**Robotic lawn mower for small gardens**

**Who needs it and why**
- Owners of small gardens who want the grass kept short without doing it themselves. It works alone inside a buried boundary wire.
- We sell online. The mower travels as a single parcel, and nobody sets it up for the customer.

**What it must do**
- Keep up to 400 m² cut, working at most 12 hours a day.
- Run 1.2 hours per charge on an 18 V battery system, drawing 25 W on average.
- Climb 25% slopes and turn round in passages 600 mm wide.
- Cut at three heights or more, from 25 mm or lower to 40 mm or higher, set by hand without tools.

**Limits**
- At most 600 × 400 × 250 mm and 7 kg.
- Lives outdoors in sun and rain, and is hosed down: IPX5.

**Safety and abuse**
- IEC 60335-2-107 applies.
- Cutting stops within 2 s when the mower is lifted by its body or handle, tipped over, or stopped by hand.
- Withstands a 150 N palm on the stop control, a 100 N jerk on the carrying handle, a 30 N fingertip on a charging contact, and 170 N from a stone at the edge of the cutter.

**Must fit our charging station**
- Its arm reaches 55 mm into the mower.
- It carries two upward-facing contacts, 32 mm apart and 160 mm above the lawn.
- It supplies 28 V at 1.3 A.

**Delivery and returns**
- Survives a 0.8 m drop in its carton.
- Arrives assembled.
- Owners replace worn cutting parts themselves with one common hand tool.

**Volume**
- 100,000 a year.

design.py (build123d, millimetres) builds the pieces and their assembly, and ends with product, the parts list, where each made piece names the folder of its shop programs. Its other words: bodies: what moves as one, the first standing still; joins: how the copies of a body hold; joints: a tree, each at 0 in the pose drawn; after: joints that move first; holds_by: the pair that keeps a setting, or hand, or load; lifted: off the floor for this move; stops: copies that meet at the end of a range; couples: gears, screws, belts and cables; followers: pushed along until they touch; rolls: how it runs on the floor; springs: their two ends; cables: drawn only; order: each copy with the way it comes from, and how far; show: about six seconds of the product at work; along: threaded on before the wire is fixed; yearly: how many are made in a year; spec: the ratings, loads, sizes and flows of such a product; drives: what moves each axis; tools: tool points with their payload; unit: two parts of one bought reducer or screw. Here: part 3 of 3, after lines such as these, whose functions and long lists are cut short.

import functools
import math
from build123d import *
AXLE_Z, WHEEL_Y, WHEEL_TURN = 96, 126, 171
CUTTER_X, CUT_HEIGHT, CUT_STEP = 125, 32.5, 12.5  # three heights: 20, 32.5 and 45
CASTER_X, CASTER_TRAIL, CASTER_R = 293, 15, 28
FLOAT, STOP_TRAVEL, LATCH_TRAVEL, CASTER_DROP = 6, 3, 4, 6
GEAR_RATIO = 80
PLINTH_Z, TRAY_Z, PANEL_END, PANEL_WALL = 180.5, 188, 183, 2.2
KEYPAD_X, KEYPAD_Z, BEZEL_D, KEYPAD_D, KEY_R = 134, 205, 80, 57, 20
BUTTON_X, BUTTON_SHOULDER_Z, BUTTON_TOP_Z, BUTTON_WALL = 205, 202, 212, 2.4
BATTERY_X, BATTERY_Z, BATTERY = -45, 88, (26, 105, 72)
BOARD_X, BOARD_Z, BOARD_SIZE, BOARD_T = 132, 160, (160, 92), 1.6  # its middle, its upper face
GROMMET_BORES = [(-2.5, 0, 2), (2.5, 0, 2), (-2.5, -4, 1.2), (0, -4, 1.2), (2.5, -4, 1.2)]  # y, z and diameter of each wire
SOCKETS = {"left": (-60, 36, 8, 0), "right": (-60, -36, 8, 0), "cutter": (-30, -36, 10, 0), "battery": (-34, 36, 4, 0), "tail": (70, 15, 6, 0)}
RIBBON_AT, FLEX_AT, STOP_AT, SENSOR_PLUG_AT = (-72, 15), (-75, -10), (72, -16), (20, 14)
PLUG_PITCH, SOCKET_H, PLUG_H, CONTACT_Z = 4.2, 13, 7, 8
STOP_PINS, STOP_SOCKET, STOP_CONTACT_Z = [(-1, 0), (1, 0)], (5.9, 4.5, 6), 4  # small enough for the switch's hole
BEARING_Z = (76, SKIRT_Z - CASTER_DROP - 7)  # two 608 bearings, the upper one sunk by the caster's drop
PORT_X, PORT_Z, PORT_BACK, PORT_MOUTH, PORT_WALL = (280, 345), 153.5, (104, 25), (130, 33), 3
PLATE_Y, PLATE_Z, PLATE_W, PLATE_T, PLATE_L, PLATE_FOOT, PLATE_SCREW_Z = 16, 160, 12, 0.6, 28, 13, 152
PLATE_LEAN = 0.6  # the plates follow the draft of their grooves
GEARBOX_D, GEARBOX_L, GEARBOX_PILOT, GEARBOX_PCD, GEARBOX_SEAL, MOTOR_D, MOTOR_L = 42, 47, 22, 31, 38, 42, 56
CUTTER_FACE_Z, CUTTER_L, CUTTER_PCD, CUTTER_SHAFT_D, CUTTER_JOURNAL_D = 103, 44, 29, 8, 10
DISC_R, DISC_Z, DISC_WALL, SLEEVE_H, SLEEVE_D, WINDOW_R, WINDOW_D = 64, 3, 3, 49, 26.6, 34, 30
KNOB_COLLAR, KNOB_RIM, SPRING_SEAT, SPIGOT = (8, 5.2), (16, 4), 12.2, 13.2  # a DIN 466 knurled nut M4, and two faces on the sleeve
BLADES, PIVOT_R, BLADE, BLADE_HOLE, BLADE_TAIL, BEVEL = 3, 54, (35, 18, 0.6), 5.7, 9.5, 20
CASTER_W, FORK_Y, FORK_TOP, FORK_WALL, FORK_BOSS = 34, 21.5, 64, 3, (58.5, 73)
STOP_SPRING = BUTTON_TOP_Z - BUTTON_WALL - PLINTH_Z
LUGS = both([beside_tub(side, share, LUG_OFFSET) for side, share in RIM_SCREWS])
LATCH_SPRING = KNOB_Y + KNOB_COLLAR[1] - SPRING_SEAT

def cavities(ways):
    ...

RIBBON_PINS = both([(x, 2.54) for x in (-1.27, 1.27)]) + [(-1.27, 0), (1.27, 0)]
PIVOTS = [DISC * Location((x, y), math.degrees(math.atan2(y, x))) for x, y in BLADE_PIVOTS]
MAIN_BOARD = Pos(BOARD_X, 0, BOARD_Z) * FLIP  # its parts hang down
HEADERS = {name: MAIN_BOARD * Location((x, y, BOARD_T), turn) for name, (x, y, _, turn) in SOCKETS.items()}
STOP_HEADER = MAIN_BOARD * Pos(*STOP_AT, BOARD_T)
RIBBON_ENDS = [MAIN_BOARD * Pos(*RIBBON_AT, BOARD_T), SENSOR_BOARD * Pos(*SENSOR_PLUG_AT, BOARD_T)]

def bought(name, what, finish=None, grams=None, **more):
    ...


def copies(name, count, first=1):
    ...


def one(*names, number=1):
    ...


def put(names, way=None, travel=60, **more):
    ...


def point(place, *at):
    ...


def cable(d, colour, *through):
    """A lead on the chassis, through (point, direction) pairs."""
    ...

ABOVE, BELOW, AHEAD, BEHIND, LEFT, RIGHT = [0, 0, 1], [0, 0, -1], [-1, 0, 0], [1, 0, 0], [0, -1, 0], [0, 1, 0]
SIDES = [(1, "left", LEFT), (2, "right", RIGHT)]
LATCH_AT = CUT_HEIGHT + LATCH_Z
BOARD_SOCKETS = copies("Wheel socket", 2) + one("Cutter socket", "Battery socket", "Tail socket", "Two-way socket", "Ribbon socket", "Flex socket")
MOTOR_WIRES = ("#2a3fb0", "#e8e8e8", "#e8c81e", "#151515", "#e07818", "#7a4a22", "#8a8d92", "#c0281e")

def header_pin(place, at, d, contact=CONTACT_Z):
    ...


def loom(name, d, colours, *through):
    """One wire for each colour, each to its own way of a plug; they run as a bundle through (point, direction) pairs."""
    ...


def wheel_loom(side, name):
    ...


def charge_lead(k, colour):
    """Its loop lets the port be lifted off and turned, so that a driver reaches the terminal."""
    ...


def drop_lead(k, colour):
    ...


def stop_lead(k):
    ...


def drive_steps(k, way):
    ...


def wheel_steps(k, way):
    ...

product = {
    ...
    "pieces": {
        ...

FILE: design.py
        **bought("Panel seal", "ORING 5.5x1.5"), **bought("Vent seal", "ORING 12x1.5"), **bought("Switch seal", "ORING 10x1"), **bought("Gearbox seal", "ORING 38x1.5"),
        **bought("Spindle clip", "DIN6799 7", "stainless steel"), **bought("Axle clip", "DIN6799 5", "stainless steel"), **bought("Height knob", "DIN466 M4", "stainless steel"), **bought("Set screw", "ISO4026 M4x5", "stainless steel"),
        **{f"{name} screw": {"bought": size, "finish": "stainless steel"} for size, names in {
            "TAPPING 3.9x16": ("Chassis", "Wheel", "Skirt", "Housing", "Module"), "TAPPING 3.9x13": ("Bracket", "Port"), "TAPPING 2.9x13": ("Panel",), "TAPPING 2.9x9.5": ("Board", "Terminal", "Handle", "Sensor"), "ISO7045 M3x10": ("Cutter",),
            "ISO7045 M4x8": ("Front buffer",), "ISO7045 M4x10": ("Gearbox",), "ISO7045 M4x12": ("Rear buffer",), "ISO7045 M4x16": ("Bush",), "ISO7045 M5x12": ("Shaft",)}.items() for name in names},
    },
    "bodies": {
        "chassis": ["Upper chassis-1"],
        "body": one("Body shell", "Top cover", "Trim ring", "Lift magnet"),
        "stop button": ["Stop button-1"],
        "plunger": ["Switch plunger-1"],
        **{f"{side} wheel": one("Gearbox shaft", "Wheel hub", "Drive wheel", "Wheel washer", "Shaft screw", "Cap ring", "Wheel cap", number=k) + copies("Wheel screw", 3, 3 * k - 2) for k, side, _ in SIDES},
        **{f"{side} rotor": [f"Wheel rotor-{k}"] for k, side, _ in SIDES},
        "spindle": one("Cutter rotor", "Disc carrier", "Carrier screw", "Set screw"),
        "disc": ["Cutting disc-1", "Height spring-1", *copies("Blade insert", BLADES), *copies("Blade screw", BLADES)],
        "height pin": one("Height pin", "Height knob"),
        **{f"blade {k}": [f"Blade-{k}"] for k in range(1, BLADES + 1)},
        "caster rings": copies("Bearing inner ring", 2),
        "caster": one("Caster spindle", "Spindle clip", "Drop magnet", "Caster fork", "Caster spring", "Caster axle", "Axle clip"),
        "caster wheel": ["Caster wheel-1"],
    },
    "joins": [
        ["Top cover-1", "Body shell-1", "snap"], ["Trim ring-1", "Top cover-1", "weld"],
        ["Keypad-1", "Upper chassis-1", "glue"], ["Stop switch-1", "Upper chassis-1", "snap"], ["Grommet-1", "Upper chassis-1", "press"], ["Battery pad-1", "Battery bracket-1", "glue"],
        *[join for k in (1, 2) for join in ([f"Wheel cap-{k}", f"Drive wheel-{k}", "snap"], [f"Cap ring-{k}", f"Wheel cap-{k}", "weld"])],
        # only push fits in moulded seats: the cover's rib keeps the magnet, and shoulders, collar and clip keep the bearings
        ["Lift magnet-1", "Body shell-1", "press"], *[[bearing, "Skirt-1", "press"] for bearing in copies("Bearing outer ring", 2)],
        *[[insert, "Cutting disc-1", "press"] for insert in copies("Blade insert", BLADES)],  # knurled, and melted in
        ["Caster spindle-1", "Caster fork-1", "press"], ["Spindle clip-1", "Caster spindle-1", "snap"], ["Axle clip-1", "Caster axle-1", "snap"], ["Drop magnet-1", "Caster spindle-1", "glue"],
        *[[socket_copy, "Main board-1", "solder"] for socket_copy in BOARD_SOCKETS],
        ["Ribbon socket-2", "Sensor board-1", "solder"],
        *[[f"{kind} plug-{k}", f"{kind} socket-{k}", "snap"] for kind, count in (("Wheel", 2), ("Two-way", 1), ("Tail", 1), ("Cutter", 1), ("Battery", 1)) for k in range(1, count + 1)],
        *[[f"Ribbon plug-{k}", f"Ribbon socket-{k}", "press"] for k in (1, 2)],  # held by the grip of their contacts
        # every machine screw has a patch of thread locker, and still comes out with a driver
        *[[screw, holder, "glue"] for screw, holder in (
            *zip(copies("Shaft screw", 2), copies("Gearbox shaft", 2)), *zip(copies("Gearbox screw", 6), sorted(copies("Wheel gearbox", 2) * 3)),
            *zip(copies("Cutter screw", 3), one("Cutter motor") * 3), ("Set screw-1", "Disc carrier-1"), ("Carrier screw-1", "Cutter rotor-1"), ("Height knob-1", "Height pin-1"),
            *zip(copies("Blade screw", BLADES), copies("Blade insert", BLADES)),
            *zip(copies("Bush screw", 4) + copies("Front buffer screw", 2) + copies("Rear buffer screw", 2), copies("Rubber buffer", 4) * 2))],
    ],
    "joints": [
        *[{"name": f"{side} {part}", "type": "hinge", "on": "chassis", "moves": f"{side} {part}", "at": [0, way[1] * y, AXLE_Z], "axis": LEFT} for _, side, way in SIDES for part, y in (("wheel", WHEEL_Y - 12), ("rotor", 45))],
        {"name": "cutter", "type": "hinge", "on": "chassis", "moves": "spindle", "at": [CUTTER_X, 0, CUTTER_FACE_Z], "axis": ABOVE},
        {"name": "cutting height", "type": "slide", "on": "spindle", "moves": "disc", "at": [CUTTER_X, 0, LATCH_AT], "axis": ABOVE, "range": [-CUT_STEP, CUT_STEP], "after": {"height pin": LATCH_TRAVEL}, "holds_by": ["Height pin-1", "Disc carrier-1"]},
        {"name": "height pin", "type": "slide", "on": "disc", "moves": "height pin", "at": [CUTTER_X, 0, LATCH_AT], "axis": RIGHT, "range": [0, LATCH_TRAVEL]},
        *[{"name": f"blade {k}", "type": "hinge", "on": "disc", "moves": f"blade {k}", "at": point(place, 0, 0, 0), "axis": ABOVE} for k, place in enumerate(PIVOTS, 1)],
        {"name": "caster swivel", "type": "hinge", "on": "chassis", "moves": "caster rings", "at": [CASTER_X, 0, BEARING_Z[0]], "axis": ABOVE},
        # the mower's weight keeps the collar against the lower bearing; off the lawn, the spring pushes the caster down onto its clip
        {"name": "caster drop", "type": "slide", "on": "caster rings", "moves": "caster", "at": [CASTER_X, 0, BEARING_Z[0]], "axis": BELOW, "range": [0, CASTER_DROP], "holds_by": "load", "lifted": True},
        {"name": "caster roll", "type": "hinge", "on": "caster", "moves": "caster wheel", "at": [CASTER_X + CASTER_TRAIL, 0, CASTER_R], "axis": LEFT},
        # the body falls back by its weight; in a collision it also shears its buffers by a millimetre or so
        {"name": "body float", "type": "slide", "on": "chassis", "moves": "body", "at": [40, 0, 150], "axis": ABOVE, "range": [0, FLOAT], "holds_by": "hand"},
        {"name": "stop", "type": "slide", "on": "chassis", "moves": "stop button", "at": [BUTTON_X, 0, TRAY_Z], "axis": BELOW, "range": [0, STOP_TRAVEL]},
        {"name": "stop switch", "type": "slide", "on": "chassis", "moves": "plunger", "at": [BUTTON_X, 0, PLINTH_Z], "axis": BELOW, "range": [0, STOP_TRAVEL]},
    ],
    "stops": [
        {"joint": "body float", "at": 0, "between": ["Body shell-1", "Rubber buffer-1"]}, {"joint": "body float", "at": FLOAT, "between": ["Body shell-1", "Lift bush-1"]},
        {"joint": "stop", "at": 0, "between": ["Stop button-1", "Centre panel-1"]}, {"joint": "stop", "at": STOP_TRAVEL, "between": ["Stop button-1", "Upper chassis-1"]},
        {"joint": "height pin", "at": 0, "between": ["Height pin-1", "Disc carrier-1"]}, {"joint": "height pin", "at": LATCH_TRAVEL, "between": ["Height knob-1", "Cutting disc-1"]},
        {"joint": "caster drop", "at": 0, "between": ["Caster spindle-1", "Bearing inner ring-1"]}, {"joint": "caster drop", "at": CASTER_DROP, "between": ["Spindle clip-1", "Bearing inner ring-2"]},
    ],
    "couples": [{"follows": f"{side} rotor", "drive": f"{side} wheel", "ratio": GEAR_RATIO, "between": [f"Wheel rotor-{k}", f"Gearbox shaft-{k}"], "unit": True} for k, side, _ in SIDES],
    "followers": [{"joint": "stop switch", "between": ["Switch plunger-1", "Stop button-1"], "toward": -1}],
    "springs": [
        {"copy": "Stop spring-1", "from": ["chassis", [BUTTON_X, 0, PLINTH_Z]], "to": ["stop button", [BUTTON_X, 0, PLINTH_Z + STOP_SPRING]]},
        {"copy": "Height spring-1", "from": ["height pin", [CUTTER_X, -SPRING_SEAT - LATCH_SPRING, LATCH_AT]], "to": ["disc", [CUTTER_X, -SPRING_SEAT, LATCH_AT]]},
        {"copy": "Caster spring-1", "from": ["caster", [CASTER_X, 0, FORK_TOP]], "to": ["chassis", [CASTER_X, 0, BEARING_Z[0]]]},
    ],
    # 35 rpm on a 192 wheel is 0.35 m/s, and a 25% slope asks 1 N m of each; the cutter runs at 2900 rpm, and 2.5 A give it 0.12 N m
    "drives": [*[{"joint": f"{side} wheel", "by": [f"Wheel motor-{k}", f"Wheel rotor-{k}"], "rated": 1.5, "peak": 3, "speed": 210, "brake": False} for k, side, _ in SIDES],
               {"joint": "cutter", "by": ["Cutter motor-1", "Cutter rotor-1"], "rated": 0.08, "peak": 0.12, "speed": 17400, "brake": False}],
    "tools": [{"on": "Cutting disc-1", "at": [CUTTER_X, 0, CUT_HEIGHT], "payload_kg": 0}],
    "rolls": {"along": AHEAD, "wheels": [["left wheel", "Drive wheel-1"], ["right wheel", "Drive wheel-2"], ["caster roll", "Caster wheel-1"]]},
    # Rails
    #   28 V, 1.3 A: station -> charging plates -> ring terminals of the red and black leads -> J5 -> 2 A fuse, diode and charge switch Q32 -> pack
    #   pack, 18 V, 5 A fuse: battery (protection board, thermistor) -> four leads -> J4; switched off, only the clock draws on it
    #   18 V drive rail: pack -> main switch Q30, open unless the controller closes it -> the three bridges
    #   3.3 V, 0.5 A: pack or station, so that a flat pack charges -> converter U5, latched on by the ON/OFF key or by docking -> controller, radio, sensors, buzzer, keypad
    # Loads and inputs
    #   wheel motors, limited to 2.5 A each: bridges of U2 and U3 -> J1 and J2 -> eight-wire looms (three phases, three open-collector Hall signals and their supply)
    #   cutter motor, limited to 2.5 A: bridge of U4 -> J3 -> loom with the same wires; each motor is braked electrically unless the controller enables it and the latch is set
    #   stop switch: two leads -> J6; its break contact clears the latch U7, which cuts and brakes all drives until the OK key sets it again;
    #     the controller holds the same latch clear, whatever key is pressed, while a sensor shows lift, caster drop or tilt, and a controller in reset leaves it clear
    #   collisions: read from each wheel's current, two of its Hall signals and the tilt sensor
    #   front loop coil and the shell's lift sensor: sensor board -> grey ribbon -> J7; left and right loop coils: on the main board; all three stand upright
    "cables": [
        *wheel_loom(-1, "left"), *wheel_loom(1, "right"),
        # the cutter's loom has a loop, so that the lower chassis can be laid aside and a hand reaches the plug
        *loom("cutter", 1.4, MOTOR_WIRES, ((CUTTER_X, MOTOR_D / 2 - 0.4, 138), RIGHT), ((150, 40, 130), (1, 0, -0.4)), ((190, 38, 108), (1, 0.1, -0.5)), ((203, 51, 98), (0, 1, -0.3)), ((180, 63, 94), (-1, 0.2, 0)), ((118, 56, 108), (-1, -0.6, 0.4))),
        *loom("battery", 2, ("#c0281e", "#e8c81e", "#2a3fb0", "#151515"), ((BATTERY_X + BATTERY[0] / 2 - 1, 0, 152), BEHIND), ((25, -4, 136), (1, -0.2, -0.4)), ((82, -26, 118), (1, -0.5, 0))),
        charge_lead(0, "red"), charge_lead(1, "black"), drop_lead(2, "#7a4a22"), drop_lead(3, "#e8e8e8"), drop_lead(4, "#2a3fb0"), stop_lead(0), stop_lead(1),
        cable(1, "grey plastic", *[(point(RIBBON_ENDS[1], *RIBBON_PINS[-1], z), LEFT) for z in (CONTACT_Z, 14)], ((-88, -36, 108), (0.7, -0.6, 0.2)), ((-52, -62, 128), (1, -0.2, 0.2)), ((0, -50, 134), (1, 0.5, 0)), ((48, -18, 133), (1, 0.3, 0)), *[(point(RIBBON_ENDS[0], *RIBBON_PINS[-1], z), ABOVE) for z in (14, CONTACT_Z)]),
        *[header_pin(HEADERS[name], at, 1.1) for name, (_, _, ways, _) in SOCKETS.items() for at in cavities(ways)[:len(GROMMET_BORES if name == "tail" else MOTOR_WIRES)]],
        *[header_pin(place, RIBBON_PINS[-1], 0.6) for place in RIBBON_ENDS], *[header_pin(STOP_HEADER, at, 0.6, STOP_CONTACT_Z) for at in STOP_PINS],
        cable(1, "#5fb89a plastic", ((KEYPAD_X - 23, 0, KEYPAD_Z - 0.6), BELOW), ((KEYPAD_X - 23, 0, KEYPAD_Z - 8), BELOW), ((85, 4, 169), AHEAD), ((48, 10, 168), AHEAD), ((42, 10, 162), BELOW), (point(MAIN_BOARD, FLEX_AT[0], FLEX_AT[1], BOARD_T + 1.5), BEHIND)),
    ],
    "order": [
        put("Upper chassis-1"), put("Switch seal-1", ABOVE), put(one("Stop switch", "Switch plunger"), ABOVE), put("Stop spring-1", ABOVE), put("Stop button-1", ABOVE),
        put(copies("Panel seal", 4), ABOVE), put("Centre panel-1", ABOVE), put(copies("Panel screw", 4), BELOW, 140),
        put("Keypad-1", ABOVE), put("Battery-1", BELOW, 110),
        {"group": "sensor", "steps": [put("Sensor board-1"), put("Ribbon socket-2", LEFT, 20), put("Ribbon plug-2", LEFT, 20)]}, put("@sensor", BELOW, 100),
        {"group": "bracket", "steps": [put("Battery bracket-1"), put("Battery pad-1", ABOVE, 20)]}, put("@bracket", BELOW, 100), put(copies("Bracket screw", 2), BELOW, 100),
        {"group": "board", "steps": [put("Main board-1"), put(BOARD_SOCKETS, BELOW, 20)]},
        put("@board", BELOW, 110), put(copies("Board screw", 4), BELOW, 120),
        *[step for k, _, way in SIDES for step in drive_steps(k, way)],
        put(copies("Wheel plug", 2) + one("Two-way plug", "Ribbon plug"), BELOW, 100),
        {"group": "fork", "steps": [put("Caster fork-1"), put("Caster spindle-1", ABOVE, 30), put("Drop magnet-1", ABOVE, 20), put("Caster spring-1", ABOVE, 80), put("Caster wheel-1", BELOW), put("Caster axle-1", LEFT), put("Axle clip-1", AHEAD, 15)]},
        # the tail's loom is screwed to the plates on the bench, and brings its grommet and its plug with it
        {"group": "port", "steps": [put("Charging port-1"), put(copies("Charging plate", 2), point(Rot(0, -PLATE_LEAN, 0), *AHEAD)), put(copies("Terminal screw", 2), AHEAD, 30)]},
        {"group": "tail", "steps": [put("Skirt-1"), put(one("Bearing outer ring", "Bearing inner ring"), BELOW, 80), put(one("Bearing outer ring", "Bearing inner ring", number=2), ABOVE, 40), put("@fork", BELOW, 120),
                                    put("Spindle clip-1", AHEAD, 15), put("Drop sensor-1", ABOVE, 20), put(copies("Sensor screw", 2), ABOVE, 30),
                                    put("@port", ABOVE, 40), put(copies("Port screw", 2), ABOVE, 40), put(copies("Handle screw", 2), BELOW, 100)]},
        put("@tail", ABOVE, 220), put(copies("Skirt screw", 2), ABOVE, 60), put("Grommet-1", path=[[8, 0, 0], [0, 0, 60]]), put("Tail plug-1", BELOW, 100),
        {"group": "disc", "steps": [put("Cutting disc-1"), put(copies("Blade insert", BLADES), BELOW, 20)]},

        {"group": "cutter", "steps": [put("Cutter housing-1"), put("Cutter gasket-1", ABOVE, 20), put(one("Cutter motor", "Cutter rotor"), ABOVE, 40), put(copies("Cutter screw", 3), BELOW), put("Disc carrier-1", BELOW),
                                      put("Carrier screw-1", BELOW), put("Set screw-1", BEHIND, 40), put("@disc", BELOW), put("Height pin-1", RIGHT, 90), put("Height spring-1", LEFT, 70), put("Height knob-1", LEFT, 70)]},
        {"group": "floor", "steps": [put("Lower chassis-1"), put("Vent seal-1", BELOW, 20), put("Vent filter-1", BELOW, 20), put("Vent nut-1", ABOVE, 20), put("@cutter", BELOW, 120), put(copies("Module screw", 3), BELOW, 100)]},
        # the finished floor lies beside the tub while its loom is plugged in, and the battery's plug comes last
        put("Cutter plug-1", BELOW, 100), put("Battery plug-1", BELOW, 100), put("Sealing cord-1", BELOW, 20), put("@floor", BELOW, 150), put(copies("Chassis screw", len(LUGS)), BELOW, 60),
        put(copies("Rubber buffer", 4), ABOVE), put(copies("Front buffer screw", 2) + copies("Rear buffer screw", 2), BELOW, 120),
        {"group": "shell", "steps": [put("Body shell-1"), put("Lift magnet-1", ABOVE, 20)]}, put("@shell", ABOVE, 200), put(copies("Lift bush", 4), ABOVE), put(copies("Bush screw", 4), ABOVE),
        {"group": "cover", "steps": [put("Top cover-1"), put("Trim ring-1", ABOVE, 30)]}, put("@cover", ABOVE),
        *[step for k, _, way in SIDES for step in wheel_steps(k, way)],
        put(copies("Blade", BLADES), BELOW, 20), put(copies("Blade screw", BLADES), BELOW, 20),
    ],
    "show": [
        {"move": {"height pin": LATCH_TRAVEL}, "seconds": 0.3}, {"move": {"cutting height": -CUT_STEP}, "seconds": 0.5}, {"move": {"height pin": 0}, "seconds": 0.3},
        {"move": {"roll": 700, "cutter": 3600}, "seconds": 2.5, "steady": True},
        {"move": {"roll": 300, "cutter": 5760, "caster swivel": 180}, "seconds": 1.5, "steady": True},
        {"move": {"stop": STOP_TRAVEL}, "seconds": 0.3}, {"move": {"stop": 0, "body float": FLOAT, "caster drop": CASTER_DROP}, "seconds": 0.3}, {"move": {"body float": 0, "caster drop": 0}, "seconds": 0.3},
    ],
    "spec": {
        "size": [520, 340, 220], "grams": 6100, "volts": 18, "watts": 25, "ip": 5, "run_hours": 1.2,
        # a palm on the stop button, a jerk on the handle, a fingertip on a charging plate, a stone against the disc, a stalled wheel
        "loads": [{"on": "Stop button-1", "newtons": 150, "way": BELOW, "at": [BUTTON_X, 0, BUTTON_TOP_Z]},
                  {"on": "Charging port-1", "newtons": 100, "way": ABOVE, "at": [PORT_X[1] - 8, 0, PORT_Z + PORT_MOUTH[1] / 2 - PORT_WALL]},
                  {"on": "Charging plate-1", "newtons": 30, "way": ABOVE, "at": [PORT_X[0] + PLATE_L - 4, -PLATE_Y, PLATE_Z]},
                  {"on": "Cutting disc-1", "newtons": 170, "way": BEHIND, "at": [CUTTER_X - DISC_R, 0, CUT_HEIGHT + DISC_Z]}, {"joint": "left wheel", "newton_metres": 3}],
    },
}
